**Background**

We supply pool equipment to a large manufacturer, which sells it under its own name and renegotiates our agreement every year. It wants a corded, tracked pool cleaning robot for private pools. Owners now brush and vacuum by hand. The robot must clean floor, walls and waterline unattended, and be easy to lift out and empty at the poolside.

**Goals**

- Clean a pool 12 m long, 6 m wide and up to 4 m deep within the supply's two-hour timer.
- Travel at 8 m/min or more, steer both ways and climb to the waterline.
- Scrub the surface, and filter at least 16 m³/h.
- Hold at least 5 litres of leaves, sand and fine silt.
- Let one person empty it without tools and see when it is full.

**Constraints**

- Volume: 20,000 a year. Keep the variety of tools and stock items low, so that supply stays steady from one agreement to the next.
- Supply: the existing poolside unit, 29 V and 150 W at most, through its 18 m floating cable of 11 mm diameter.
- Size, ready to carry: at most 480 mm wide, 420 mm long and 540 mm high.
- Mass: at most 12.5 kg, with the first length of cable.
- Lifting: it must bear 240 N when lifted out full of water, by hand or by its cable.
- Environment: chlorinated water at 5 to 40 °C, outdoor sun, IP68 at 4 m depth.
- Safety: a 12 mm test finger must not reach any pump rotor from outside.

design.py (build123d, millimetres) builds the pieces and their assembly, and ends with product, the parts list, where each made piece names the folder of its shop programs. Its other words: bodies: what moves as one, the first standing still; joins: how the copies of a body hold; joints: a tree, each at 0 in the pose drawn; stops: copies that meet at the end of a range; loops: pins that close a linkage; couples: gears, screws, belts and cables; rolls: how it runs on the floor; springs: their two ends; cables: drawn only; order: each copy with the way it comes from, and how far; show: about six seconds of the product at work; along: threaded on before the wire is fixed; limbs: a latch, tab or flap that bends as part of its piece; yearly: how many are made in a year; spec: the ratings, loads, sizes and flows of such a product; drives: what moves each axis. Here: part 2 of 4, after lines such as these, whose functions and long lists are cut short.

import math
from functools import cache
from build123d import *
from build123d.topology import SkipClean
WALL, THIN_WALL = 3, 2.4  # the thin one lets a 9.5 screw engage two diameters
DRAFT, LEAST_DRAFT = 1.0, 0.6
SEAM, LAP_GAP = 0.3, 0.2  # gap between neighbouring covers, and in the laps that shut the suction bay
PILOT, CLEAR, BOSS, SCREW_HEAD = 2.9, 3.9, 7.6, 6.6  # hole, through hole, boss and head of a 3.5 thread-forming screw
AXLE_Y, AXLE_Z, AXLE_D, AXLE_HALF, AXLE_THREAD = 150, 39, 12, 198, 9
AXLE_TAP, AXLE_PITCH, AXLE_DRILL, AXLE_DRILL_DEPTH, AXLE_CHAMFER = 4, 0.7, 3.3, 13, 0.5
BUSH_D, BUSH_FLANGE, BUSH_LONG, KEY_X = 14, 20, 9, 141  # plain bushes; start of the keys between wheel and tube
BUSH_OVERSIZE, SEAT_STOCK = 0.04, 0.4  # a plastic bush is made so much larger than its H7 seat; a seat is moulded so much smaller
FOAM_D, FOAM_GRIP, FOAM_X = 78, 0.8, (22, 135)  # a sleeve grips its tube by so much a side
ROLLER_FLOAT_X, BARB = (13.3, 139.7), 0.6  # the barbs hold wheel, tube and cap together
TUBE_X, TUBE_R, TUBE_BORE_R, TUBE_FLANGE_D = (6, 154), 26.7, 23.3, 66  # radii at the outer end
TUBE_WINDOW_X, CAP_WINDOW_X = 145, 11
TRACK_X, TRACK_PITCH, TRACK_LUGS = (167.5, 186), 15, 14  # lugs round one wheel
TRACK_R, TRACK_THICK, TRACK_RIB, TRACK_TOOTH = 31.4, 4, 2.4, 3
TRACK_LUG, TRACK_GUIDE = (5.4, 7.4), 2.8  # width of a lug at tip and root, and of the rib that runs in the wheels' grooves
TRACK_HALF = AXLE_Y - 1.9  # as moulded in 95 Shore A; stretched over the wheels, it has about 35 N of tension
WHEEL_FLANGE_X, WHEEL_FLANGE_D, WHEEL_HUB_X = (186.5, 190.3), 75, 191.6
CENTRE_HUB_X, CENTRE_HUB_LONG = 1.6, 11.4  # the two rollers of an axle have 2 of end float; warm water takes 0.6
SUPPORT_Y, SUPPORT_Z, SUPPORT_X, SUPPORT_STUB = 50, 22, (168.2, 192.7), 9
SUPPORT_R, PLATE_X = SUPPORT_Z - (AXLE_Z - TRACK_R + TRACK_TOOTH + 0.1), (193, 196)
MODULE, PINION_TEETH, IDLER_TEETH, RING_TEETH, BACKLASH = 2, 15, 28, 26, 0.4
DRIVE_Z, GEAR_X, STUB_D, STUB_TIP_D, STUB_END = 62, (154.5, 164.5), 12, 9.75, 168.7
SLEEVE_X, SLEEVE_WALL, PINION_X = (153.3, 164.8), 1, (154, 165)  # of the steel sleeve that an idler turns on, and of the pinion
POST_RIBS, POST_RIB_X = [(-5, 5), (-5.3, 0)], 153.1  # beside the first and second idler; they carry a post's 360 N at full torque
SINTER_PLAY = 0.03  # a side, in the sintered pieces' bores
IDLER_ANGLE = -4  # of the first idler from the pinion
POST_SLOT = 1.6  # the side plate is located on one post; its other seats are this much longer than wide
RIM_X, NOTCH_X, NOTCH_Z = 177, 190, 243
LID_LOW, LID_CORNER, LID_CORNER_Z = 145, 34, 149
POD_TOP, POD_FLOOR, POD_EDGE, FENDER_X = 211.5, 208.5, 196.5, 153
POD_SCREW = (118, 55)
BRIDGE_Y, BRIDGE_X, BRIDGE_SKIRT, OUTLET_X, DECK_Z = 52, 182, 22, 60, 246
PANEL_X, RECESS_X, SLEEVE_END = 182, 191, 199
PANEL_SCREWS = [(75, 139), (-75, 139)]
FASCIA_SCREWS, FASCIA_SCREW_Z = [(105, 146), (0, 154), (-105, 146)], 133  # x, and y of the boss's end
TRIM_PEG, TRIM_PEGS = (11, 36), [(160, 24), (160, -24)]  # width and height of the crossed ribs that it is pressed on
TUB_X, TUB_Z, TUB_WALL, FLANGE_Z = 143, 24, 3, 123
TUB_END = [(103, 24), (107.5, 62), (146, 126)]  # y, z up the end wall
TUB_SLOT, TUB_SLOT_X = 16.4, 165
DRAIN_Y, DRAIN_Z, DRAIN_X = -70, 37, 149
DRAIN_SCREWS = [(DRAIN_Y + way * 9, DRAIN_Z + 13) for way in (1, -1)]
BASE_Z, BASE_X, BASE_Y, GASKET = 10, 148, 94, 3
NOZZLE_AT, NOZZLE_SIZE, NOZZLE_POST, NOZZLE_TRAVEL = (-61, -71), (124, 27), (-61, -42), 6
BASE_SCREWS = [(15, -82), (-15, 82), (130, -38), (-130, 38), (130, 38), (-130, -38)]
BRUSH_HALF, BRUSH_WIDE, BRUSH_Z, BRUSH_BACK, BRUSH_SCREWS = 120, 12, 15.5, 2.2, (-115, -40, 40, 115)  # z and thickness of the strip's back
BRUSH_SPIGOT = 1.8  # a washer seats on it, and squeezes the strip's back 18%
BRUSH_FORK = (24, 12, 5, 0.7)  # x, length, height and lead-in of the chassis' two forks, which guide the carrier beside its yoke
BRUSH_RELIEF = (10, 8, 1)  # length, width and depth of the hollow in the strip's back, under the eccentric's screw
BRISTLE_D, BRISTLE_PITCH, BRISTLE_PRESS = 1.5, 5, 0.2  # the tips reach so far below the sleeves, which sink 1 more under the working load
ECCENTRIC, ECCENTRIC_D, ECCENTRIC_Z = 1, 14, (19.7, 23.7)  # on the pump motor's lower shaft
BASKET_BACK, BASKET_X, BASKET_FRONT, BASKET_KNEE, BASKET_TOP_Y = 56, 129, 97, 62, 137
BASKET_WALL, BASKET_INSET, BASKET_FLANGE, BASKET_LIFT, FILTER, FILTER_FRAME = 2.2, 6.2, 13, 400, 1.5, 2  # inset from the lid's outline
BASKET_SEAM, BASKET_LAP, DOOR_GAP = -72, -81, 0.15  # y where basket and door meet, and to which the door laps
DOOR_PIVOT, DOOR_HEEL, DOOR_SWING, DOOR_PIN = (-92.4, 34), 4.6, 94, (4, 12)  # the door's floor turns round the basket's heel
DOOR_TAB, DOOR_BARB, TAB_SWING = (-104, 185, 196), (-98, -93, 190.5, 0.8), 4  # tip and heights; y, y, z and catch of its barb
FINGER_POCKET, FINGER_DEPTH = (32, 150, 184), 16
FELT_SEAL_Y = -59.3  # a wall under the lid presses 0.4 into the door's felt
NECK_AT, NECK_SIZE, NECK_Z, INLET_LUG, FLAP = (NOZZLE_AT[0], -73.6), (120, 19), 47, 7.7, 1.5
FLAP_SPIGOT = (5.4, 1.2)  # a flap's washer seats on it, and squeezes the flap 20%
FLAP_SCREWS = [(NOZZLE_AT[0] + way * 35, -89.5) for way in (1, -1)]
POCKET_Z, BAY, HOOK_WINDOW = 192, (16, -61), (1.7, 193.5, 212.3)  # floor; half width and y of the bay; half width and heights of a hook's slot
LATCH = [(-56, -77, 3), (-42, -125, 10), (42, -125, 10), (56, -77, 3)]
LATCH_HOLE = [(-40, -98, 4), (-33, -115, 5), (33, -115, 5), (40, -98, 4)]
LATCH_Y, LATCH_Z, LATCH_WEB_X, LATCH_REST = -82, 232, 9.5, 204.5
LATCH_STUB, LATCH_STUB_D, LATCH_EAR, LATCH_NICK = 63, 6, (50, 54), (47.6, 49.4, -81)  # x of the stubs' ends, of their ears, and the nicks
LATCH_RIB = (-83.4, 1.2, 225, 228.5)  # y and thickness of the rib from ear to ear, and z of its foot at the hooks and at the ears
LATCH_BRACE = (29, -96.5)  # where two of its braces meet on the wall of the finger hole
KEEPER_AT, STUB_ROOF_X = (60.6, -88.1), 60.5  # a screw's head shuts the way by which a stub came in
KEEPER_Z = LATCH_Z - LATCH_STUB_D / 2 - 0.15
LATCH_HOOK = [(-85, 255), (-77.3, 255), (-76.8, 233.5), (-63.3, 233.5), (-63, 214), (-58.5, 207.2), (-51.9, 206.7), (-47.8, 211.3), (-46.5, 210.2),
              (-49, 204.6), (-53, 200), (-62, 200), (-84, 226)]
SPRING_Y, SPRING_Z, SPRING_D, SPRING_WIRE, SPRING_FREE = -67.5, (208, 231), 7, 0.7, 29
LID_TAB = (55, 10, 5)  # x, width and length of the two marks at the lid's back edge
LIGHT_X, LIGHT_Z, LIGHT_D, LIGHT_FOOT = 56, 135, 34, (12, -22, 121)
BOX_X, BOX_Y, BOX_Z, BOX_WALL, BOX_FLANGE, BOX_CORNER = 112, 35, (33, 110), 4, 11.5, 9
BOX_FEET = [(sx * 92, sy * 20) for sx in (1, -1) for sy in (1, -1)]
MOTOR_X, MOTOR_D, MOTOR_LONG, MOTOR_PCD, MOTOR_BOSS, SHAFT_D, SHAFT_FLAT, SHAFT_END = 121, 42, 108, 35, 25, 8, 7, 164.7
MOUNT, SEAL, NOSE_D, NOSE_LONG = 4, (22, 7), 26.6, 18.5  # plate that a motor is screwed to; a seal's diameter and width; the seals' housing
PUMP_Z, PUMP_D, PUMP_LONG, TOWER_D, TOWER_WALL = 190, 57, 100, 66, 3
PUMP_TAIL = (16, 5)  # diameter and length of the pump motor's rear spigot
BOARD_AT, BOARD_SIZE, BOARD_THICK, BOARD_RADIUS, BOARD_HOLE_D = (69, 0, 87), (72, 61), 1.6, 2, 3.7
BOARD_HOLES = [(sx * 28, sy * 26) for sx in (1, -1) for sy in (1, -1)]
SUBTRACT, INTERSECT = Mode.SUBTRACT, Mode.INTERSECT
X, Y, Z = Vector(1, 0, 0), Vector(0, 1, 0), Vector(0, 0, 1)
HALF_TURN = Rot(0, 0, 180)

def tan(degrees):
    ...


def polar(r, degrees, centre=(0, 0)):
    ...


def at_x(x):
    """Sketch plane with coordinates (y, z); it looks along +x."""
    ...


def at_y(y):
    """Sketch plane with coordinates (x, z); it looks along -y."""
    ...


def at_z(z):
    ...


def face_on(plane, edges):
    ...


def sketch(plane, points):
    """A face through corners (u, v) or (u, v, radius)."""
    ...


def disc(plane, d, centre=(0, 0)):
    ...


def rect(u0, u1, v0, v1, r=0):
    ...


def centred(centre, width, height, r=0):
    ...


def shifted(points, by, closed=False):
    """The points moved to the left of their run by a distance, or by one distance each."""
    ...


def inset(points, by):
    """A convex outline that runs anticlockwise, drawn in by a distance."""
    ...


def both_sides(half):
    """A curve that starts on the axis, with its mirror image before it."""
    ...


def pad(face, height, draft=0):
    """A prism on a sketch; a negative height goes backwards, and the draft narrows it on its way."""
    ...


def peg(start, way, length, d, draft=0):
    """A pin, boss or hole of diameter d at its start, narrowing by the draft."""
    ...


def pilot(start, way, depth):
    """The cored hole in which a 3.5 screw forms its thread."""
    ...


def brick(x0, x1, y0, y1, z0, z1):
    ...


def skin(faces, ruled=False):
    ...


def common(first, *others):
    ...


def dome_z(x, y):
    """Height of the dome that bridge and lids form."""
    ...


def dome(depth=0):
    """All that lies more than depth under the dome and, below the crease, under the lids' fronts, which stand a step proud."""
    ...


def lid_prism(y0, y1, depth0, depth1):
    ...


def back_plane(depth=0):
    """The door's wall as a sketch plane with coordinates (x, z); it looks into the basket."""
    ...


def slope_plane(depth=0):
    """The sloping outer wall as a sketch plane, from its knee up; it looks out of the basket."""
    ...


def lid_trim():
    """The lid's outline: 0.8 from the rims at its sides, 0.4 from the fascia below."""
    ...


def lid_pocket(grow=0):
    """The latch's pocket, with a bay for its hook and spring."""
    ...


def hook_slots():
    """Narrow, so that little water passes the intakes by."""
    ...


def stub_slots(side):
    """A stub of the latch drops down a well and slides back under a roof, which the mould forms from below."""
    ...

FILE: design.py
def make_lid():
    with BuildPart() as lid:
        add(dome())
        add(lid_trim(), mode=INTERSECT)
        add(dome(WALL), mode=SUBTRACT)
        add(common(lid_pocket(WALL), dome(1.2)))
        half = RIM_X - BASKET_INSET - BASKET_WALL - 0.6  # the door's felt seals on this rib, and on the back of the hook's bay
        rib = pad(sketch(at_x(-half), [(FELT_SEAL_Y, 195), (FELT_SEAL_Y, 265), (FELT_SEAL_Y - 2.4, 265), (FELT_SEAL_Y - 1.7, 195)]), 2 * half)
        add(common(rib, pad(sketch(at_z(265), rect(-half, half, -50, -70)), -70, 0.55), dome(1.2) - dome(WALL + 7)))
        add(common(pad(sketch(at_y(BAY[1] - 0.3), rect(-BAY[0] - 2, BAY[0] + 2, POCKET_Z - WALL + 0.2, 265)), BAY[1] - 0.3 - FELT_SEAL_Y), dome(1.2)))
        for side in (1, -1):  # seats of the latch's stubs
            x, y = side * KEEPER_AT[0], KEEPER_AT[1]
            block = pad(sketch(at_z(245), rect(side * 55, side * (LATCH_STUB + 3.8), y - 6.2, LATCH_Y + 5.8, 2.5)), LATCH_Z - 251, 0.6)
            add([common(block, dome(1.2)), peg((x, y, LATCH_Z - 5), -Z, 10.5, BOSS, DRAFT)])
        add([lid_pocket(), *hook_slots()], mode=SUBTRACT)
        for side in (1, -1):
            from_above, from_below = stub_slots(side)
            add([*from_above, from_below, pilot((side * KEEPER_AT[0], KEEPER_AT[1], KEEPER_Z), -Z, 10.3)], mode=SUBTRACT)
            extrude(sketch(at_z(POCKET_Z - 1), centred((side * 28, -126), 2.4, 8.4)), LATCH_REST - POCKET_Z + 1, taper=DRAFT)  # latch's rest
            x, wide, long = LID_TAB
            add(brick(side * x - wide / 2, side * x + wide / 2, -BRIDGE_Y, -BRIDGE_Y - long, 240, 270) - dome(0.4), mode=SUBTRACT)
        add(peg((0, SPRING_Y, POCKET_Z - 1), Z, SPRING_Z[0] - POCKET_Z + 1, SPRING_D + 1.4, DRAFT))  # seat of the spring
        add(peg((0, SPRING_Y, SPRING_Z[0]), Z, 3, 4.6, 5))
        add(peg((0, SPRING_Y, POCKET_Z - 4), Z, SPRING_Z[0] - POCKET_Z + 2, 4.4, DRAFT), mode=SUBTRACT)
    return lid.part


def latch_body(depth=0):
    outer = pad(sketch(at_z(195), inset(LATCH, depth - 0.4)), 62, 0.6)
    hole = pad(sketch(at_z(255), inset(LATCH_HOLE, -depth - 0.4)), -62, 0.6)
    return common(outer, dome(depth - 0.6)) - hole


def latch_nicks():
    x0, x1, y = LATCH_NICK
    return [pad(sketch(at_z(228), rect(side * x0, side * x1, y, -70)), 25, -LEAST_DRAFT) for side in (1, -1)]


def latch_ribs():
    """A rib from ear to ear, with zigzag braces against twist, carries a full basket past the nicks to the stubs"""
    (y, thick, low, high), end = LATCH_RIB, LATCH_EAR[0] + 1
    zigzag = [(LATCH_WEB_X, LATCH_BRACE[1]), (LATCH_WEB_X, y), LATCH_BRACE, (end, y)]
    runs = [(Vector(-end, y), Vector(end, y))]
    runs += [(Vector(side * a[0], a[1]), Vector(side * b[0], b[1])) for side in (1, -1) for a, b in zip(zigzag, zigzag[1:])]
    half = [(LATCH_WEB_X, low), (end + 1, high), (end + 1, 250)]
    belly = pad(sketch(at_y(-70), half + [(-x, z) for x, z in half[::-1]]), 40)
    feet = [sketch(Plane(a + Z * low, x_dir=b - a, z_dir=Z), rect(0, (b - a).length, -thick / 2, thick / 2)) for a, b in runs]
    return [common(pad(foot, 24, -LEAST_DRAFT), belly, dome(0.6)) for foot in feet]


def make_latch():
    with BuildPart() as latch:
        add(latch_body())
        add(latch_body(2.2), mode=SUBTRACT)
        add([dome(9), brick(-60, 60, -135, -100, 190, LATCH_REST)], mode=SUBTRACT)
        for side in (1, -1):
            web = pad(sketch(at_z(255), centred((side * LATCH_WEB_X, -65), 3.7, 50)), -58, LEAST_DRAFT)
            add(common(pad(sketch(at_x(-15), LATCH_HOOK), 30), web, dome(0.6)))
            ear = [(LATCH_Y - 4.1, LATCH_Z - 4.2, 3.9), (LATCH_Y + 4.1, LATCH_Z - 4.2, 3.9), (LATCH_Y + 4.4, 250), (LATCH_Y - 4.4, 250)]
            slab = pad(sketch(at_z(250), rect(side * LATCH_EAR[0], side * LATCH_EAR[1], -90, -74)), -25, LEAST_DRAFT)
            add(common(pad(sketch(at_x(-60), ear), 120), slab, dome(0.6)))
            add(peg((side * (LATCH_EAR[0] + 2), LATCH_Y, LATCH_Z), X * side, LATCH_STUB - LATCH_EAR[0] - 2.5, LATCH_STUB_D, 0.55))
            add(peg((side * (LATCH_STUB - 0.5), LATCH_Y, LATCH_Z), X * side, 0.5, LATCH_STUB_D - 0.2, 45))
        add(latch_ribs())
        add(latch_nicks(), mode=SUBTRACT)
        add(brick(-LATCH_WEB_X, LATCH_WEB_X, -76.8, -63.4, SPRING_Z[1], 233.5))
        add(peg((0, SPRING_Y, SPRING_Z[1]), -Z, 2.5, 4.4, 8))
    return latch.part


def make_latch_spring():
    with BuildPart() as spring:
        with BuildSketch():
            Circle(SPRING_D / 2)
            Circle(SPRING_D / 2 - SPRING_WIRE, mode=SUBTRACT)
        extrude(amount=SPRING_Z[1] - SPRING_Z[0])
    return spring.part


def door_floor(y):
    """Height of the door's floor, which rises toward the back for its draft."""
    return DOOR_PIVOT[1] - DOOR_HEEL - DOOR_GAP + (y - DOOR_PIVOT[0]) * tan(LEAST_DRAFT)


def basket_shell(y0, y1, depth, opens, floor=lambda y: 10):
    """A well under a wide tray whose outline is the lid's, drawn in by depth from the basket's sizes at the seam. It widens toward opens (1: +y)."""
    depths = [depth - opens * (y - BASKET_SEAM) * tan(LEAST_DRAFT) for y in (y0, y1)]
    well = skin([sketch(at_y(y), rect(d - BASKET_X, BASKET_X - d, floor(y), 170)) for y, d in zip((y0, y1), depths)], True)
    return well + lid_prism(y0, y1, *(BASKET_INSET + d for d in depths))


@cache
def basket_body(depth=0, back=BASKET_SEAM):
    """The outer half of a basket: a cup that opens toward the pump."""
    z, top = DOOR_PIVOT[1], 300
    knee, brow = ((p.Y, p.Z) for p in (slope_plane(depth).from_local_coords((0, v)) for v in (-0.22 * depth, 112)))
    under = [(back + 1, door_floor(back + 1) + DOOR_GAP + depth), (depth - BASKET_FRONT, door_floor(-BASKET_FRONT) + DOOR_GAP + depth, DOOR_HEEL - depth)]
    if depth:
        under = [(back + 1, z - DOOR_HEEL + depth - 0.3), (depth - BASKET_FRONT, z - DOOR_HEEL + depth, DOOR_HEEL - depth)]
    well = pad(sketch(at_x(-180), [*under, (depth - BASKET_FRONT, knee[1]), brow, (brow[0], top), (back + 1, top)]), 360)
    tray = lid_prism(back, -175, *(BASKET_INSET + depth + (BASKET_SEAM - at) * tan(LEAST_DRAFT) for at in (back, -175)))
    return common(basket_shell(back, -175, depth, 1), well) + tray


def under_lid(depth):
    return dome(depth) + brick(-140, 140, -145, -40, 20, 120)


def basket_mouth():
    """The opening under the lid, inside the flange that is welded to it."""
    return lid_prism(-60, -175, BASKET_INSET + BASKET_FLANGE, BASKET_INSET + BASKET_FLANGE + 115 * tan(LEAST_DRAFT))


def basket_gap():
    """Behind a short strip, the floor is the door's."""
    return pad(sketch(at_y(DOOR_PIVOT[0] + 3.9), centred((0, 26), 2 * (BASKET_X - BASKET_WALL - 0.17), 16)), -30, -LEAST_DRAFT)


def back_windows():
    top = lambda x: dome_z(x, BASKET_BACK) - 24
    columns = [(-120, -63), (-57, -3), (3, 57), (63, 120)]
    windows = [rect(x0, x1, 56, 108, 2) for x0, x1 in columns]
    windows += [rect(-120, -63, 114, 183, 2), rect(-57, -3, 114, 141, 2), rect(-57, -41, 147, 183, 2), rect(3, 31, 114, 141, 2),
                rect(41, 75, 160, 183, 2), rect(81, 120, 114, 183, 2)]
    for way in (1, -1):
        windows += [[(way * x0, 189), (way * x1, 189), (way * x1, top(x1)), (way * x0, top(x0))] for x0, x1 in ((63, 118), (124, 150))]
        windows += [rect(way * 41, way * 57, 189, 203, 2), rect(way * 126, way * 150, 170, 183, 2)]
    return windows


def slope_windows():
    return [rect(-118 + 60 * i, -62 + 60 * i, 12 + 37 * j, 44 + 37 * j, 2) for i in range(4) for j in range(2)]


TRAY_X = RIM_X - BASKET_INSET  # the tray's side, at the seam


def door_barb(side):
    """The door rides over its long ramp, and lets go of the short one at a pull of 40 N."""
    front, back, low, catch = DOOR_BARB
    root, tip = TRAY_X - 0.8, TRAY_X + DOOR_GAP + (BASKET_SEAM - front) * tan(LEAST_DRAFT) + catch
    profile = [(root, front - (tip - root) / tan(50) + catch), (tip, front + catch), (tip, front + catch + 0.6), (root, back + 1)]
    return pad(sketch(at_z(low), [(side * x, y) for x, y in profile]), DOOR_TAB[2] - low - 0.5)


def make_basket():
    (y, z), (d, long) = DOOR_PIVOT, DOOR_PIN
    with BuildPart() as basket:
        add(basket_body())
        add(under_lid(WALL + 0.03), mode=INTERSECT)
        add(common(basket_body(BASKET_WALL, -60), under_lid(WALL + BASKET_WALL)), mode=SUBTRACT)
        relief = [(BASKET_SEAM - 1, z - DOOR_HEEL), (BASKET_SEAM, z + 2), (BASKET_SEAM + 1, z + 2), (BASKET_SEAM + 1, z - DOOR_HEEL)]  # for the door's swing
        add([basket_mouth(), basket_gap(), pad(sketch(at_x(-140), relief), 280)], mode=SUBTRACT)
        add([Solid.extrude(sketch(slope_plane(-1), w), Y * 5) for w in slope_windows()], mode=SUBTRACT)
        extrude(sketch(at_y(1 - BASKET_FRONT), centred((0, 47), 2 * BASKET_X - 2, 2)), 3.4, taper=DRAFT)
        extrude(sketch(at_y(1 - BASKET_FRONT), rect(-1, 1, 39, 47)), 3.3, taper=DRAFT)
        for side in (1, -1):  # bosses for the door's pins, and barbs for its tabs
            extrude(sketch(at_y(y + 3.9), rect(side * (BASKET_X - long), side * (BASKET_X - 1.2), z - 3, z + 4)), 7, taper=-LEAST_DRAFT)
            add(peg((side * BASKET_X, y, z), -X * side, long - 1.5, d), mode=SUBTRACT)
            add(door_barb(side))
    return basket.part


def door_inside():
    """The room in the door, and in the band by which it laps the basket."""
    return (basket_shell(-BASKET_BACK - BASKET_WALL, BASKET_SEAM - 1, BASKET_WALL, -1, door_floor)
            + basket_shell(BASKET_SEAM, -110, -DOOR_GAP, -1, door_floor))


def door_keep():
    """The door seen from its end: the lap, with a tab at its top and an ear at its foot."""
    (tip, low, high), front = DOOR_TAB, DOOR_PIVOT[0] - 5.6
    outline = [(-50, 20), (-50, 290), (BASKET_LAP, 290), (BASKET_LAP, high + 0.3), (tip, high, 2), (tip, low, 2), (BASKET_LAP, low - 0.3),
               (BASKET_LAP, 78), (-90, 44), (front, 41, 3), (front, 20)]
    return pad(sketch(at_x(-180), outline), 360)


def pocket_outline(grow=0):
    half, low, high = FINGER_POCKET
    return rect(-half - grow, half + grow, low - grow, high + grow, 5 + grow)


def finger_pocket(grow=0):
    return pad(sketch(back_plane(grow / 2), pocket_outline(grow)), FINGER_DEPTH + grow / 2, 3)


def hook_windows():
    half, low, high = HOOK_WINDOW
    return [rect(x - half - 0.6, x + half + 0.6, low, high + 3.5) for x in (LATCH_WEB_X, -LATCH_WEB_X)]


def door_neck(grow=0):
    return centred(NECK_AT, NECK_SIZE[0] + 2 * grow, NECK_SIZE[1] + 2 * grow, 2 + grow)


def door_openings(side):
    """The hole for a pin, and the notch for a barb."""
    front, back, low, _ = DOOR_BARB
    return [peg((side * (BASKET_X - 0.5), *DOOR_PIVOT), X * side, 5, DOOR_PIN[0] + 0.25),
            brick(side * (TRAY_X - 0.5), side * (TRAY_X + 5), front + 0.05, back + 0.5, low - 0.3, DOOR_TAB[2] + 1)]


def make_basket_door():
    low = TUB_Z + TUB_WALL
    with BuildPart() as door:
        add(basket_shell(-BASKET_BACK, BASKET_SEAM + 1, 0, -1, lambda y: low))
        add(basket_shell(BASKET_SEAM + BASKET_WALL, -106, -DOOR_GAP - BASKET_WALL, -1, lambda y: low))
        add(door_inside(), mode=SUBTRACT)
        add(door_keep(), mode=INTERSECT)
        add(under_lid(WALL + SEAM), mode=INTERSECT)
        add(brick(-BASKET_X - 0.6, BASKET_X + 0.6, DOOR_PIVOT[0] - 2, -110, 20, door_floor(DOOR_PIVOT[0]) + 0.1), mode=SUBTRACT)
        add(brick(-5, 5, DOOR_PIVOT[0] + 2, -110, door_floor(DOOR_PIVOT[0]) - 0.6, 32), mode=SUBTRACT)  # for the basket's gate scar
        add(finger_pocket(BASKET_WALL))
        add([finger_pocket(), *door_openings(1), *door_openings(-1)], mode=SUBTRACT)
        extrude([sketch(back_plane(), w) for w in back_windows() + hook_windows()] + [disc(back_plane(), LIGHT_D, (LIGHT_X, LIGHT_Z))], BASKET_WALL,
                mode=SUBTRACT)
        extrude(sketch(at_z(low), door_neck(1.4)), WALL, mode=SUBTRACT)
    return door.part


def make_basket_inlet():
    """The neck on which the flap seats; it is welded into the door's floor"""
    low, shoulder, lug = TUB_Z + TUB_WALL, door_floor(NECK_AT[1] + NECK_SIZE[1] / 2 + 2.3), NECK_Z - INLET_LUG
    with BuildPart() as inlet:
        extrude(sketch(at_z(lug), door_neck(2.3)), NECK_Z - lug, taper=LEAST_DRAFT)
        extrude(sketch(at_z(lug), door_neck(2.3)), shoulder - lug, taper=LEAST_DRAFT)
        extrude(sketch(at_z(shoulder), door_neck(1.37)), low + 0.1 - shoulder)
        for x, y in FLAP_SCREWS:
            r, neck = BOSS / 2, NECK_AT[1] - NECK_SIZE[1] / 2
            extrude(sketch(at_z(lug), [(x - r, y - r, 3.7), (x + r, y - r, 3.7), (x + r, neck - 1), (x - r, neck - 1)]), NECK_Z - lug, taper=LEAST_DRAFT)
            add(peg((x, y, NECK_Z), Z, FLAP_SPIGOT[1], FLAP_SPIGOT[0], DRAFT))
            add(pilot((x, y, NECK_Z + FLAP_SPIGOT[1]), -Z, 9), mode=SUBTRACT)
        extrude(sketch(at_z(low), door_neck(0.1)), 22, taper=LEAST_DRAFT, mode=SUBTRACT)
    return inlet.part


def felt_edge():
    """Half of the felt's outline, from the top down: it lies close under the lid, and follows the tray."""
    wide, corner = TRAY_X - BASKET_WALL - 1, (RIM_X - LID_CORNER, LID_CORNER_Z + LID_CORNER)
    top = [(x, round(dome_z(x, FELT_SEAL_Y) - WALL - 1.5, 1)) for x in (0, 30, 60, 90, 120, 145, wide)]
    return top + [tuple(round(v, 1) for v in polar(wide - corner[0], a, corner)) for a in (0, -30, -60, -90)] + [(124, 158), (124, 51)]


INLET_FLAP = centred((NECK_AT[0], -78), 125, 32.6, 2)
DRAIN_FLAP = centred((0, 4), 32, 30, 3)
BACK_FILTER, BACK_FILTER_WINDOWS = both_sides(felt_edge()), [pocket_outline(BASKET_WALL + 0.2), *hook_windows()]
FRAME_OUTLINE = both_sides([(0, 146.5), (36, 146.5), (36, 208), (58, 208), (58, 237), (122, 220), (155, 207), (155, 165), (124, 165), (124, 51)])
SLOPE_FILTER = rect(-123, 123, 7, 86, 2)


def flat_piece(outline, thickness, holes=(), windows=()):
    """Cut from sheet; holes as (x, y, diameter), windows as outlines."""
    with BuildPart() as piece:
        extrude(sketch(Plane.XY, outline), thickness)
        for x, y, d in holes:
            with Locations((x, y)):
                Hole(d / 2)
        for window in windows:
            extrude(sketch(Plane.XY, window), thickness, mode=SUBTRACT)
    return piece.part


INLET_FLAP_HOLES = [(x, y, FLAP_SPIGOT[0]) for x, y in FLAP_SCREWS]
DRAIN_FLAP_HOLES = [(y - DRAIN_Y, z - DRAIN_Z, FLAP_SPIGOT[0]) for y, z in DRAIN_SCREWS]
BACK_FILTER_HOLES = [(LIGHT_X, LIGHT_Z, LIGHT_D + 6)]


def make_inlet_flap():
    return flat_piece(INLET_FLAP, FLAP, INLET_FLAP_HOLES)


def make_drain_flap():
    return flat_piece(DRAIN_FLAP, FLAP, DRAIN_FLAP_HOLES)


def make_inner_filter():
    return flat_piece(BACK_FILTER, FILTER, BACK_FILTER_HOLES, BACK_FILTER_WINDOWS)

def make_filter_frame():
    """The lattice that holds the felt, and the lens by its flange, to the door's wall."""
    with BuildPart() as frame:
        extrude(sketch(Plane.XY, FRAME_OUTLINE), FILTER_FRAME)
        extrude([sketch(Plane.XY, w) for w in back_windows()] + [disc(Plane.XY, LIGHT_D + 1, (LIGHT_X, LIGHT_Z))], FILTER_FRAME, mode=SUBTRACT)
    return frame.part


def make_outer_filter():
    return flat_piece(SLOPE_FILTER, FILTER)


def make_light_lens():
    r = LIGHT_D / 2 - 0.15
    with BuildPart() as lens:
        revolve(sketch(Plane.XZ, [(r - 1.8, -BASKET_WALL), (r - 0.4, -BASKET_WALL), (r, 0.7 - BASKET_WALL), (r, 0), (r + 2.4, 0), (r + 2.4, FILTER),
                                  (r, FILTER), (r - 0.5, 3.4, 1.5), (0, 5), (0, 3), (r - 2, 1.6, 1)]), Axis.Z)
    return lens.part


# ---------------------------------------------------------------- gear train layout
def meshing(centre, teeth, phase, other, other_teeth):
    """Angle of a tooth of the other gear, so that it meshes with a gear that has a tooth at phase."""
    way = math.degrees(math.atan2(other[1] - centre[1], other[0] - centre[0]))
    return way + 180 - (180 - (way - phase) * teeth) / other_teeth


def second_idler():
    near, far = MODULE * IDLER_TEETH, MODULE * (IDLER_TEETH + RING_TEETH) / 2
    dy, dz = AXLE_Y - IDLER_1[0], AXLE_Z - IDLER_1[1]
    span = math.hypot(dy, dz)
    return polar(near, math.degrees(math.atan2(dz, dy) + math.acos((near ** 2 + span ** 2 - far ** 2) / (2 * near * span))), IDLER_1)


IDLER_1 = polar(MODULE * (PINION_TEETH + IDLER_TEETH) / 2, IDLER_ANGLE, (0, DRIVE_Z))
IDLER_2 = second_idler()
INTO_MESH = Vector(0, AXLE_Y - IDLER_2[0], AXLE_Z - IDLER_2[1]).normalized()
POSTS = [(way * y, z) for way in (1, -1) for y, z in (IDLER_1, IDLER_2)]
IDLER_2_PHASE = meshing((AXLE_Y, AXLE_Z), RING_TEETH, 0, IDLER_2, IDLER_TEETH)
IDLER_1_PHASE = meshing(IDLER_2, IDLER_TEETH, IDLER_2_PHASE, IDLER_1, IDLER_TEETH)
PINION_PHASE = meshing(IDLER_1, IDLER_TEETH, IDLER_1_PHASE, (0, DRIVE_Z), PINION_TEETH)


def gear_outline(x, teeth, thinner=0.0, phase=0.0):
    """Involute spur teeth at 20 degrees, with half the backlash taken off each."""
    pitch = MODULE * teeth / 2
    base, tip, root = pitch * math.cos(math.radians(20)), pitch + 0.9 * MODULE - thinner, pitch - 1.2 * MODULE - thinner
    involute = lambda r: math.tan(a := math.acos(min(base / r, 1))) - a
    half = lambda r: math.degrees((math.pi * MODULE - BACKLASH) / 4 / pitch - thinner / r + involute(pitch) - involute(r))
    radii, edges = (max(base, root + 0.3), pitch, tip), []
    for k in range(teeth):
        middle = phase + 360 * k / teeth
        rise, fall = ([polar(r, middle + way * half(r)) for r in radii] for way in (-1, 1))
        feet = [polar(root, a) for a in (middle - half(radii[0]), middle + half(radii[0]), middle + 360 / teeth - half(radii[0]))]
        edges += [Edge.make_line(feet[0], rise[0]), Edge.make_three_point_arc(*rise), Edge.make_line(rise[2], fall[2]),
                  Edge.make_three_point_arc(*fall[::-1]), Edge.make_line(fall[0], feet[1]), Edge.make_line(feet[1], feet[2])]
    return face_on(at_x(x), edges)


def gear(x0, x1, teeth, phase=0.0):
    """The sketches of a gear that is thinner at x1 by its draft."""
    return [gear_outline(x0, teeth, 0, phase), gear_outline(x1, teeth, abs(x1 - x0) * tan(0.6), phase)]


def turned(profile):
    """Half a section in (x, radius), to revolve about x."""
    return sketch(Plane.XY, profile)


def d_section(plane, play):
    """A motor shaft with its flat."""
    return (disc(plane, SHAFT_D + 2 * play) & sketch(plane, rect(-6, 6, -6, SHAFT_FLAT - SHAFT_D / 2 + play))).face()


def d_bore(floor, depth):
    """The moulded hole for a motor shaft; it fits closest at its floor."""
    return skin([d_section(floor, 0.01), d_section(floor.offset(-depth), 0.01 + depth * tan(LEAST_DRAFT))], True)


def seat_bore(start, way, d, depth, lead, cut=True):
    """A straight seat for a bush, seal or O-ring, with a lead-in of 20 degrees. One that is reamed or bored is moulded small, with draft."""
    hole = peg(start, way, depth, d) if cut else peg(start, way, depth, d - SEAT_STOCK, LEAST_DRAFT)
    return hole + peg(start, way, lead + 1, d + 2 * lead * tan(20), 20)


def bush_seat(x, way, depth, reamed):
    """The 14 H7 seat of a flanged bush, which is pressed in along way."""
    return seat_bore((x, 0, 0), way, BUSH_D, depth, 0.8, reamed)


def spokes(x, count, r0, r1, thick=2):
    return [Rot(360 * k / count, 0, 0) * sketch(at_x(x), rect(r0, r1, -thick / 2, thick / 2)) for k in range(count)]


# ---------------------------------------------------------------- running gear
def make_pinion():  # in steel, as the shaft's flat bears on it with 105 MPa at full torque
    x0, x1 = PINION_X
    with BuildPart() as pinion:
        extrude(gear_outline(x0, PINION_TEETH, phase=PINION_PHASE), x1 - x0)
        extrude(d_section(at_x(x0), SINTER_PLAY), x1 - x0, mode=SUBTRACT)
    return pinion.part


def make_idler():
    x0, x1 = GEAR_X
    with BuildPart() as idler:
        loft(gear(x0, x1, IDLER_TEETH), ruled=True)
        revolve(turned([(x1, 8.8), (x1, 23.2), (x0 + 3, 23), (x0 + 3, 9)]), Axis.X, mode=SUBTRACT)
        extrude(spokes(x0 + 3, 6, 8, 24), 5, taper=DRAFT)
        add(peg((x0, 0, 0), -X, x0 - POST_RIB_X - 0.5, 18, DRAFT))
        add([peg((x0, 0, 0), way, 12, STUB_D + 0.2, -LEAST_DRAFT) for way in (X, -X)], mode=SUBTRACT)
    return idler.part


def make_idler_sleeve():  # from tube; the side plate's screw clamps it on its post
    return ring(STUB_D - 2 * SLEEVE_WALL, STUB_D, SLEEVE_X[1] - SLEEVE_X[0])


def tube_radius(x, at_end):
    return at_end - (TUBE_X[1] - x) * tan(0.55)


def roller_keys(play=0.0):
    """Two keys on the wheel's spigot that drive the tube."""
    return [pad(sketch(at_x(TUBE_X[1]), rect(way * 22, way * (TUBE_BORE_R + 1.7 + play), -1.5 - play, 1.5 + play)), KEY_X - TUBE_X[1] - play, 0.6)
            for way in (1, -1)]


def barbs(x, r, half):
    """Two catches for the windows at x; they stand over radius r, with their lead-in toward -x."""
    profile = [(x - 1.8, r - 1), (x - 1.8, r), (x + 1, r + BARB), (x + 1.8, r + BARB), (x + 1.8, r - 1)]
    return [pad(sketch(at_z(-half), [(u, way * v) for u, v in profile]), 2 * half) for way in (1, -1)]


GROOVE_R, GUIDE_X = TRACK_R - TRACK_TOOTH - 0.3, TRACK_X[1] - TRACK_GUIDE - 0.5


def make_wheel(reamed=True):
    (x0, x1), ring, spigot = WHEEL_FLANGE_X, TUBE_X[1], 140
    grip = lambda x: tube_radius(x, TUBE_BORE_R) - 0.05
    with BuildPart() as wheel:
        revolve(turned([(TRACK_X[0], 0), (TRACK_X[0], TRACK_R - 0.2), (x0, TRACK_R), (x0, WHEEL_FLANGE_D / 2, 1), (x1, WHEEL_FLANGE_D / 2, 1),
                        (x1, 0)]), Axis.X)
        tip, root = (width / 2 + 0.5 for width in TRACK_LUG)
        groove = lambda x, g: sketch(at_x(x), [(-tip - g, GROOVE_R - g), (tip + g, GROOVE_R - g), (root + 0.5 + g, TRACK_R + 1),
                                               (-root - 0.5 - g, TRACK_R + 1)])
        add([Rot(360 * k / TRACK_LUGS, 0, 0) * skin([groove(TRACK_X[0], 0.2), groove(x0, 0)], True) for k in range(TRACK_LUGS)], mode=SUBTRACT)
        revolve(turned(rect(GUIDE_X, x0, GROOVE_R - 0.3, TRACK_R + 1)), Axis.X, mode=SUBTRACT)  # guides the track both ways
        loft(gear(TRACK_X[0], ring, RING_TEETH), ruled=True)
        revolve(turned([(spigot, 0), (spigot, grip(spigot) - 0.6), (spigot + 1, grip(spigot + 1)), (ring, grip(ring)), (ring, 0)]), Axis.X)
        add(peg((spigot, 0, 0), X, TRACK_X[0] - spigot, 41.6, 0.6), mode=SUBTRACT)
        add(peg((x1, 0, 0), -X, x1 - TRACK_X[0] - 3, 52, 0.6), mode=SUBTRACT)
        extrude([Rot(90, 0, 0) * spoke for spoke in spokes(TRACK_X[0] + 3, 7, 9, 26.9)], 17, taper=0.6)  # they end under grooves
        add(peg((TRACK_X[0] + 1, 0, 0), X, WHEEL_HUB_X - TRACK_X[0] - 1, BUSH_FLANGE + 0.5, 0.6))
        add(bush_seat(WHEEL_HUB_X, -X, WHEEL_HUB_X - TRACK_X[0], reamed), mode=SUBTRACT)
        add(roller_keys() + barbs(TUBE_WINDOW_X, TUBE_BORE_R + 1.6, 1.2))
    return wheel.part


def tube_windows(x, way):
    return brick(x - 2, x + 2, way * 19, way * 60, -2.5, 2.5)


def make_roller_tube():
    x0, x1 = TUBE_X
    with BuildPart() as tube:
        revolve(turned([(x0, tube_radius(x0, TUBE_BORE_R)), (x0, tube_radius(x0, TUBE_R) - 0.5), (x0 + 1, tube_radius(x0 + 1, TUBE_R)),
                        (x1 - 3.5, tube_radius(x1 - 3.5, TUBE_R)),
                        (x1 - 3.5, TUBE_FLANGE_D / 2, 1), (x1, TUBE_FLANGE_D / 2, 1), (x1, TUBE_BORE_R)]), Axis.X)
        rib = lambda x, half: sketch(at_x(x), rect(tube_radius(x, TUBE_R) - 1, tube_radius(x, TUBE_R) + 1.8, -half, half))
        add([Rot(15 + 30 * k, 0, 0) * skin([rib(x1 - 3, 1.3), rib(90, 0.7)], True) for k in range(12)])
        add(barbs(CAP_WINDOW_X, tube_radius(CAP_WINDOW_X, TUBE_R), 2.2))
        add(roller_keys(0.1) + [tube_windows(TUBE_WINDOW_X, way) for way in (1, -1)], mode=SUBTRACT)
    return tube.part


def make_centre_cap(reamed=True):
    x0 = TUBE_X[0]
    with BuildPart() as cap:
        revolve(turned([(x0 - 3, 0), (x0 - 3, 32, 1), (x0, 32, 1), (x0, 0)]), Axis.X)
        extrude(sketch(at_x(x0), [(*polar(30, 22.5 + 45 * k), 9) for k in range(8)]), 18, taper=0.6)
        add(peg((x0 + 18, 0, 0), -X, 18, 2 * tube_radius(x0 + 18, TUBE_R) + 0.1, 0.55), mode=SUBTRACT)
        add([peg((x0 - 2, 0, 0), X, CENTRE_HUB_X + CENTRE_HUB_LONG - x0 + 2, BUSH_FLANGE - 0.5, DRAFT),
             peg((x0 - 2, 0, 0), -X, x0 - 2 - CENTRE_HUB_X, BUSH_FLANGE)])
        add(bush_seat(CENTRE_HUB_X, X, CENTRE_HUB_LONG, reamed), mode=SUBTRACT)
        add([tube_windows(CAP_WINDOW_X, way) for way in (1, -1)], mode=SUBTRACT)
    return cap.part


def make_roller_float():
    with BuildPart() as core:
        revolve(turned([(x, AXLE_D / 2 + 1) for x in ROLLER_FLOAT_X] + [(x, tube_radius(x, TUBE_BORE_R) + 0.3) for x in ROLLER_FLOAT_X[::-1]]),
                Axis.X)
    return core.part


def make_foam_sleeve():  # open-cell sponge: it soaks, grips when wet and gives no lift; its bore takes the taper of the tube
    with BuildPart() as sleeve:
        revolve(turned([(x, tube_radius(x, TUBE_R) - FOAM_GRIP) for x in FOAM_X] + [(x, FOAM_D / 2, 3) for x in FOAM_X[::-1]]), Axis.X)
    return sleeve.part


def make_axle():  # bright h9 bar, as the bushes ask
    with BuildPart() as axle:
        Cylinder(AXLE_D / 2, 2 * AXLE_HALF)
        chamfer(axle.edges().filter_by(GeomType.CIRCLE), AXLE_CHAMFER)
        for end in (1, -1):  # M4 for the end screws
            hole = [(0, 0), (AXLE_TAP / 2, 0), (AXLE_TAP / 2, AXLE_THREAD), (AXLE_DRILL / 2, AXLE_THREAD), (AXLE_DRILL / 2, AXLE_DRILL_DEPTH - 1),
                    (0, AXLE_DRILL_DEPTH)]
            revolve(sketch(Plane.XZ, [(r, end * (AXLE_HALF - depth)) for r, depth in hole]), Axis.Z, mode=SUBTRACT)
    return axle.part


def track_places():
    """(y, z, turn) of each lug on the track's inner face."""
    run, half = 2 * AXLE_Y // TRACK_PITCH, TRACK_LUGS // 2
    top = [(TRACK_HALF * (2 * k / run - 1), TRACK_R, 0) for k in range(run)]
    top += [(*polar(TRACK_R, 90 - 180 * k / half, (TRACK_HALF, 0)), -180 * k / half) for k in range(half)]
    return top + [(-y, -z, turn + 180) for y, z, turn in top]


def make_track():
    (x0, x1), (tip, root), top = TRACK_X, (width / 2 for width in TRACK_LUG), TRACK_THICK + TRACK_RIB
    with BuildPart() as track:
        with BuildSketch(at_x(x0 + 0.2)):
            SlotCenterToCenter(2 * TRACK_HALF, 2 * (TRACK_R + TRACK_THICK))
            SlotCenterToCenter(2 * TRACK_HALF, 2 * TRACK_R, mode=SUBTRACT)
            lug = sketch(Plane.XY, [(-tip, -TRACK_TOOTH), (tip, -TRACK_TOOTH), (root + 0.2, 0.6), (2.6, TRACK_THICK - 0.5), (1.5, top, 1.2),
                                    (-1.5, top, 1.2), (-2.6, TRACK_THICK - 0.5), (-root - 0.2, 0.6)])
            with Locations(*(Location((y, z), turn) for y, z, turn in track_places())):
                add(lug)
        extrude(amount=x1 - x0 - 0.2)
        with BuildSketch(at_x(x1)):  # guide rib
            SlotCenterToCenter(2 * TRACK_HALF, 2 * (TRACK_R + 1))
            SlotCenterToCenter(2 * TRACK_HALF, 2 * (TRACK_R - TRACK_TOOTH - 0.1), mode=SUBTRACT)
        extrude(amount=-TRACK_GUIDE)
    return track.part


def make_support_roller():
    (x0, x1), r = SUPPORT_X, SUPPORT_R
    with BuildPart() as roller:
        revolve(turned([(x0, SUPPORT_STUB / 2 + 0.13 - (x1 - x0) * tan(LEAST_DRAFT)), (x0, r - 0.2, 0.5), (TRACK_X[1] + 0.5, r),
                        (TRACK_X[1] + 1, r + 4, 0.8), (x1 - 3, r + 4, 0.8), (x1 - 3, r - 2.2),
                        (x0 + 2.5, r - 2.45), (x0 + 2.5, 7), (x1, 6.7), (x1, SUPPORT_STUB / 2 + 0.13)]), Axis.X)
    return roller.part


def axle_slot(way):
    """The fork in which an axle's end slides home; the track then draws it into its seat."""
    frame = Plane((PLATE_X[0], way * AXLE_Y, AXLE_Z), x_dir=Vector(0, way * INTO_MESH.Y, INTO_MESH.Z), z_dir=X)
    r = AXLE_D / 2 + 0.1
    fork = [(-r, -r, r - 0.01), (3, -r), (25, -r - 3), (25, r + 3), (3, r), (-r, r, r - 0.01)]
    return pad(sketch(frame, fork), AXLE_HALF - PLATE_X[0])


def make_side_plate():
    x0, x1 = PLATE_X
    with BuildPart() as plate:
        edge = [(AXLE_Y - 14, 27, 10), (AXLE_Y + 4, 23, 3), (AXLE_Y + 16, 47, 4), (AXLE_Y + 14, 62, 10), (110, 70, 20)]
        extrude(sketch(at_x(x0), [(66, 14, 8), (90, 27, 10), *edge, *((-y, z, r) for y, z, r in edge[::-1]), (-90, 27, 10), (-66, 14, 8),
                                  (-36, 14, 8), (-26, 27, 8), (26, 27, 8), (36, 14, 8)]), x1 - x0)
        for y, z in POSTS:
            add(peg((x0, y, z), -X, x0 - SLEEVE_X[1], 15.2, 0.6))
            add(peg((x1, y, z), -X, x1 - STUB_END - WALL, 9.6, 0.6), mode=SUBTRACT)
            for d, depth in ((STUB_TIP_D + 0.15, SLEEVE_X[1] - STUB_END), (CLEAR, WALL)):
                with BuildSketch(at_x(STUB_END)), Locations((y, z)):
                    Circle(d / 2) if (y, z) == IDLER_2 else SlotCenterToCenter(POST_SLOT, d)
                extrude(amount=depth, mode=SUBTRACT)
        for way in (1, -1):
            add(peg((x0, way * SUPPORT_Y, SUPPORT_Z), -X, x0 - SUPPORT_X[0] + 0.3, SUPPORT_STUB, LEAST_DRAFT))
            add([pilot((SUPPORT_X[0] - 1, way * SUPPORT_Y, SUPPORT_Z), X, 12), peg((x1, way * SUPPORT_Y, SUPPORT_Z), -X, 14.5, 4, 0.6)],
                mode=SUBTRACT)
            add(peg((x1, way * AXLE_Y, AXLE_Z), X, AXLE_HALF + WALL - x1, AXLE_D + 6.5, DRAFT))
            add([axle_slot(way), peg((x0, way * AXLE_Y, AXLE_Z), X, 10, 4.3)], mode=SUBTRACT)
            add(peg((x1, way * POD_SCREW[0], POD_SCREW[1]), X, POD_FLOOR - WALL - x1, BOSS + 0.2, 0.6))
            add(pilot((POD_FLOOR - WALL, way * POD_SCREW[0], POD_SCREW[1]), -X, 11), mode=SUBTRACT)
        extrude(sketch(at_x(x0), rect(-108, 108, 43, 45.4)), -5, taper=DRAFT)  # stiffener
    return plate.part


# ---------------------------------------------------------------- chassis and underside
@cache
def tub_body(depth=0):
    def section(y, z):
        x = TUB_X - depth - (0.5 - (z - TUB_Z) * tan(0.55)) * depth / TUB_WALL
        y -= depth * (1.15 if z > TUB_Z + 10 else 1)
        return sketch(at_z(z + depth * (z == TUB_Z)), rect(-x, x, -y, y, 4.5 - depth))
    return skin([section(y, z) for y, z in TUB_END], True)


def nozzle_outline(grow=0):
    """The intake slot with its pointed tab."""
    (x, y), (long, wide) = NOZZLE_AT, NOZZLE_SIZE
    corners = [(x - long / 2, y - wide / 2), (x + long / 2, y - wide / 2), (x + long / 2, y + wide / 2), (x + 30, y + wide / 2),
               (x, NOZZLE_POST[1] + 14), (x - 30, y + wide / 2), (x - long / 2, y + wide / 2)]
    return [(*p, r + grow if r else 0) for p, r in zip(shifted(corners, -grow, True), (4, 4, 4, 0, 9, 0, 4))]


def nozzle_slot(grow=0):
    return centred(NOZZLE_AT, NOZZLE_SIZE[0] + 2 * grow, NOZZLE_SIZE[1] + 2 * grow, 4 + grow)


def shaft_slot(grow=0, top=FLANGE_Z + 4):
    """The slot down which the neck of an end cap enters the chassis."""
    half = TUB_SLOT / 2 + grow
    low, wide = DRIVE_Z - half, half + (top - DRIVE_Z) * tan(0.55)
    return [(-half + 0.08, low, half - 0.2), (half - 0.08, low, half - 0.2), (wide, top), (-wide, top)]


def brush_fork():
    """A block under the floor, and the slot in it in which the carrier's web slides"""
    (x, long, high, lead), gap = BRUSH_FORK, THIN_WALL / 2 + 0.2
    half = [(gap, TUB_Z), (gap + (high - lead) * tan(DRAFT), TUB_Z - high + lead), (gap + lead, TUB_Z - high)]
    return (pad(sketch(at_z(TUB_Z), centred((x, 0), long, 2 * gap + 4)), -high, DRAFT),
            pad(sketch(at_x(x - long / 2), half + [(-y, z) for y, z in half[::-1]]), long))


def make_chassis():
    top, floor, seat = FLANGE_Z + TUB_WALL, TUB_Z + TUB_WALL, BASE_Z + WALL + GASKET - 0.4
    with BuildPart() as tub:
        add(tub_body())
        corner, middle = 143.7, 167.5  # the flange follows the fascias and shuts the suction bay
        rim = [edge for s in (1, -1) for edge in (Edge.make_three_point_arc((s * PANEL_X, s * corner), (0, s * middle), (-s * PANEL_X, s * corner)),
                                                  Edge.make_line((-s * PANEL_X, s * corner), (-s * PANEL_X, -s * corner)))]
        extrude(face_on(at_z(FLANGE_Z), rim), TUB_WALL)
        add(tub_body(TUB_WALL), mode=SUBTRACT)
        rise = [(TUB_X, FLANGE_Z), (PANEL_X + 1, FLANGE_Z), (PANEL_X + 1, FLANGE_Z + 0.4)]  # draft under the flange
        add([turn * pad(sketch(at_y(170), rise), 340) for turn in (Location(), HALF_TURN)], mode=SUBTRACT)
        bosses = [pad(sketch(at_z(TUB_Z), nozzle_outline(3)), seat - TUB_Z, DRAFT),
                  pad(sketch(at_x(TUB_X - 1), centred((DRAIN_Y, DRAIN_Z), 29, 19, 4)), DRAIN_X - TUB_X + 1, DRAFT)]
        holes = [pad(sketch(at_z(seat), nozzle_outline(0.5)), TUB_Z - seat, DRAFT), pad(sketch(at_z(TUB_Z), nozzle_slot(0.3)), 4),
                 pad(sketch(at_x(DRAIN_X), centred((DRAIN_Y, DRAIN_Z), 24, 14, 2)), -11, DRAFT),
                 pad(sketch(at_x(138), shaft_slot()), TUB_SLOT_X - 138)]
        for (y, z), ribs in zip(POSTS, POST_RIBS * 2):
            for middle in (y + math.copysign(1, y) * offset for offset in ribs):
                rib = sketch(at_x(TUB_X - 1.5), rect(middle - 1.3, middle + 1.3, TUB_Z + 4, FLANGE_Z + 1))
                bosses.append(pad(rib, POST_RIB_X - TUB_X + 1.5, LEAST_DRAFT))
            bosses += [peg((TUB_X - 1.5, y, z), X, SLEEVE_X[0] - TUB_X + 1.5, STUB_D, LEAST_DRAFT),
                       peg((SLEEVE_X[0], y, z), X, STUB_END - 1 - SLEEVE_X[0], STUB_TIP_D), peg((STUB_END - 1, y, z), X, 1, STUB_TIP_D, 30)]
            holes.append(pilot((STUB_END, y, z), -X, 25.5))
        for y, z in DRAIN_SCREWS:
            bosses.append(peg((TUB_X - 1, y, z), X, DRAIN_X - TUB_X + 1, BOSS + 0.2, DRAFT))
            bosses.append(peg((DRAIN_X, y, z), X, FLAP_SPIGOT[1], FLAP_SPIGOT[0], DRAFT))
            holes.append(pilot((DRAIN_X + FLAP_SPIGOT[1], y, z), -X, 9.4))
        for y, z in PANEL_SCREWS:
            bosses.append(pad(sketch(at_y(y + 15), [(PANEL_X - 3.3, top), (PANEL_X, top), (PANEL_X, z + 7), (PANEL_X - 3, z + 7)]), 30))
            holes.append(peg((PANEL_X - 5, y, z), X, 6, CLEAR))
            for rib in (y - 13, y + 13):
                bosses.append(skin([sketch(at_x(x), rect(rib - half, rib + half, low, FLANGE_Z + 1))
                                    for x, half, low in ((TUB_X - 1, 1.2, 94), (PANEL_X - 2, 0.8, FLANGE_Z - 2))], True))
        for x, y in FASCIA_SCREWS:
            bosses.append(pad(sketch(at_x(x - 8), [(-y, top), (3.2 - y, top), (3 - y, FASCIA_SCREW_Z + 5.5), (-y, FASCIA_SCREW_Z + 5.5)]), 16))
            holes.append(peg((x, 5 - y, FASCIA_SCREW_Z), -Y, 6, CLEAR))
        for way in (1, -1):  # guides of a basket
            bosses.append(pad(sketch(at_z(floor - 1), rect(way * 116, way * 141, -55.6, -52.8)), 36, 0.6))
            bosses.append(pad(sketch(at_z(floor - 1), rect(way * 132, way * 141, -87, -84.2)), 36, 0.6))
        for size in ((TRIM_PEG[0], 2.2), (2.2, TRIM_PEG[0])):
            bosses += [pad(sketch(at_z(top - 1), centred(p, *size)), TRIM_PEG[1] + 1, LEAST_DRAFT) for p in TRIM_PEGS]
        for x, y in BASE_SCREWS[::2]:
            bosses.append(peg((x, y, TUB_Z), -Z, 7, BOSS, DRAFT))
            holes.append(pilot((x, y, TUB_Z - 7), Z, 8.5))
        fork, fork_slot = brush_fork()
        bosses.append(fork)
        holes += [fork_slot, *(peg((x, y, TUB_Z), Z, 4, CLEAR) for x, y in BOX_FEET[:2])]
        for turn in (Location(), HALF_TURN):
            add([turn * b for b in bosses])
            add([turn * h for h in holes], mode=SUBTRACT)
            post = TUB_Z - WALL - NOZZLE_TRAVEL
            add(turn * peg((*NOZZLE_POST, TUB_Z), -Z, TUB_Z - post, 8))
            add(turn * pilot((*NOZZLE_POST, post), Z, 10), mode=SUBTRACT)
        add(peg((0, 0, floor), -Z, TUB_WALL, NOSE_D + 0.9, 5), mode=SUBTRACT)  # the motor box's lower nose centres here
    return tub.part


def make_base_plate():
    top = BASE_Z + WALL
    with BuildPart() as base:
        quarter = [(164, 29, 4), (BASE_X, 29), (BASE_X, 84), (163, 84, 3), (163, 124, 4), (150, 124, 3), (146, 114), (136, 108, 3),
                   (136, BASE_Y)]  # tab and gear guard
        half = [(x, -y, *r) for x, y, *r in quarter[::-1]] + quarter
        extrude(sketch(at_z(BASE_Z), half + [(-x, -y, *r) for x, y, *r in half]), WALL)
        extrude(sketch(at_z(top), rect(-TUB_X, TUB_X, 0.3 - BASE_Y, BASE_Y - 0.3, 8)), TUB_Z - top, taper=DRAFT)
        extrude(sketch(at_z(TUB_Z), rect(WALL - TUB_X, TUB_X - WALL, WALL - BASE_Y, BASE_Y - WALL, 6)), top - TUB_Z, taper=DRAFT, mode=SUBTRACT)
        half = BRUSH_WIDE / 2 + 0.2  # guides of the brush; the chassis shuts them
        extrude(sketch(at_x(-150), [(-half, BRUSH_Z - 0.15), (half, BRUSH_Z - 0.15), (half + 0.15, TUB_Z + 1), (-half - 0.15, TUB_Z + 1)]), 300,
                mode=SUBTRACT)
        extrude(sketch(at_z(BASE_Z), rect(-BRUSH_HALF - 9, BRUSH_HALF + 9, -13, 13, 4)), 0.8, mode=SUBTRACT)
        extrude(sketch(at_z(BASE_Z), rect(-BRUSH_HALF - 4, BRUSH_HALF + 4, -8.5, 8.5, 3)), WALL, mode=SUBTRACT)
        for turn in (Location(), HALF_TURN):
            extrude(turn * sketch(at_z(BASE_Z), nozzle_outline(0.4)), WALL, mode=SUBTRACT)
            extrude([turn * sketch(at_z(BASE_Z), centred((153, way * 106), 14, 2.4, 1)) for way in (1, -1)], WALL, mode=SUBTRACT)
        for x, y in BASE_SCREWS:
            add(peg((x, y, top), Z, TUB_Z - 7 - top, 12, DRAFT))
            add([peg((x, y, BASE_Z), Z, TUB_Z - 7 - THIN_WALL - BASE_Z, 7.8, DRAFT), peg((x, y, top), Z, 6, CLEAR)], mode=SUBTRACT)
    return base.part


def make_nozzle():
    (x, y), edge = NOZZLE_POST, NOZZLE_AT[1] + NOZZLE_SIZE[1] / 2
    with BuildPart() as nozzle:
        extrude(sketch(at_z(BASE_Z), nozzle_outline()), TUB_Z - BASE_Z, taper=0.55)
        extrude(sketch(at_z(TUB_Z), nozzle_slot(-0.3)), TUB_WALL - 0.3)
        extrude(sketch(at_z(BASE_Z), nozzle_slot(-2.1)), 20, taper=0.55, mode=SUBTRACT)
        extrude(sketch(at_z(BASE_Z), [(x - 27, edge, 1), (x + 27, edge, 1), (x, y + 11.2, 7)]), TUB_Z - WALL - BASE_Z, taper=DRAFT, mode=SUBTRACT)
        add(peg((x, y, BASE_Z), Z, 20, 8.3), mode=SUBTRACT)
    return nozzle.part


GASKET_OUTLINE, GASKET_WINDOW = nozzle_outline(5), nozzle_outline(-0.4)


def make_nozzle_gasket():  # seals the nozzle, and grips it where it is set
    with BuildPart() as gasket:
        extrude(sketch(Plane.XY, GASKET_OUTLINE), GASKET)
        extrude(sketch(Plane.XY, GASKET_WINDOW), GASKET, mode=SUBTRACT)
    return gasket.part


def yoke_window():
    """The eccentric drives the carrier along x, and runs free along y."""
    return pad(sketch(at_z(BRUSH_Z), centred((0, 0), ECCENTRIC_D + 0.15, ECCENTRIC_D + 2 * ECCENTRIC + 2, 1.5)), 9, -LEAST_DRAFT)


def make_brush_carrier():  # it shakes the strip by 2 mm at 47 Hz
    end, high = TUB_X + 3, TUB_Z - 0.2 - BRUSH_Z
    with BuildPart() as carrier:
        extrude(sketch(at_z(BRUSH_Z), centred((0, 0), 2 * end, BRUSH_WIDE, 2)), THIN_WALL, taper=DRAFT)
        extrude(sketch(at_z(BRUSH_Z), centred((0, 0), 2 * end - 1, THIN_WALL)), high, taper=DRAFT)
        extrude(sketch(at_z(BRUSH_Z), centred((0, 0), ECCENTRIC_D + 6, ECCENTRIC_D + 2 * ECCENTRIC + 8, 4)), high - 0.5, taper=DRAFT)
        add(yoke_window(), mode=SUBTRACT)
        for x in BRUSH_SCREWS:
            add([peg((x, 0, BRUSH_Z), Z, high - 0.5, BOSS, DRAFT), peg((x, 0, BRUSH_Z), -Z, BRUSH_SPIGOT, FLAP_SPIGOT[0], DRAFT)])
            add(pilot((x, 0, BRUSH_Z - BRUSH_SPIGOT), Z, high + BRUSH_SPIGOT), mode=SUBTRACT)
    return carrier.part


def make_brush_eccentric():
    z0, z1 = ECCENTRIC_Z
    with BuildPart() as eccentric:
        extrude(disc(at_z(z0), ECCENTRIC_D, (0, ECCENTRIC)), z1 - z0)
        extrude(d_section(at_z(z0), SINTER_PLAY), z1 - z0, mode=SUBTRACT)
    return eccentric.part


def make_bristle_strip():  # 70 Shore A, so that all bristles bend under 3 N; each tuft is moulded as one pin
    root, count = BRUSH_Z - BRUSH_BACK, BRUSH_HALF // BRISTLE_PITCH
    tufts = [(BRISTLE_PITCH * (k + 0.5 * (y == 0)), y) for y in (-3.8, 0, 3.8) for k in range(2 - count, count - 2 + (y != 0))]
    with BuildPart() as strip:
        extrude(sketch(at_z(BRUSH_Z), centred((0, 0), 2 * BRUSH_HALF + 2, BRUSH_WIDE, 2)), -BRUSH_BACK)
        add([peg((x, y, root), -Z, root + BRISTLE_PRESS, BRISTLE_D, DRAFT) for x, y in tufts
             if all(math.hypot(x - screw, y) > 5.8 for screw in BRUSH_SCREWS)])
        add([peg((x, 0, BRUSH_Z), -Z, BRUSH_BACK, FLAP_SPIGOT[0]) for x in BRUSH_SCREWS], mode=SUBTRACT)
        long, wide, deep = BRUSH_RELIEF
        extrude(sketch(at_z(BRUSH_Z), centred((0, 0), long, wide, 3)), -deep, taper=3, mode=SUBTRACT)
    return strip.part


# ---------------------------------------------------------------- sealed motor unit
MOTOR_SCREWS = [polar(MOTOR_PCD / 2, 45 + 90 * k) for k in range(4)]
LIGHT_SCREWS = [(way * (LIGHT_X + side * LIGHT_FOOT[0]), way * LIGHT_FOOT[1]) for way in (1, -1) for side in (1, -1)]
BOX_RING, CAP_RING, CAP_SPIGOT = 3, 2.5, 47  # O-ring cords, and the end cap's spigot
PORT_D, PORT_LEAD, PORT_GLAND = CAP_SPIGOT + 1.6 * CAP_RING, 2, 3.3  # bore, lead-in and width of the end cap's O-ring seat
FLOOR_SEALS_Z = TUB_Z + 2  # the lower face of the seals on the pump motor's lower shaft
GUIDE_D, GUIDE_BORE, GUIDE_LEAD = 21, PUMP_TAIL[0] + 0.1, 1  # the tube round that shaft, at its mouth
GUIDE_TOP = PUMP_Z - PUMP_LONG - 1


def box_plan(grow=0):
    return rect(-BOX_X - grow, BOX_X + grow, -BOX_Y - grow, BOX_Y + grow, BOX_CORNER + grow)


def box_flange():
    return box_plan(BOX_FLANGE)


def box_room():
    return pad(sketch(at_z(BOX_Z[1]), box_plan(-BOX_WALL)), BOX_Z[0] + BOX_WALL - BOX_Z[1], 0.55)


def motor_port(way):
    return peg((way * MOTOR_X, 0, DRIVE_Z), -X * way, 16, CAP_SPIGOT + 0.5, 0.55)


def board_hollows():
    """Flutes in the outside, which core out the board's posts."""
    return [pad(sketch(at_z(BOX_Z[0]), rect(BOARD_AT[0] + x - 2, BOARD_AT[0] + x + 2, y * (1 + start / abs(y)), math.copysign(BOX_Y + 4, y), 1.5)),
                BOARD_AT[2] - under - BOX_Z[0], 0.55) for x, y in BOARD_HOLES for start, under in ((4.5, 2.5), (-1.8, 11.5))]
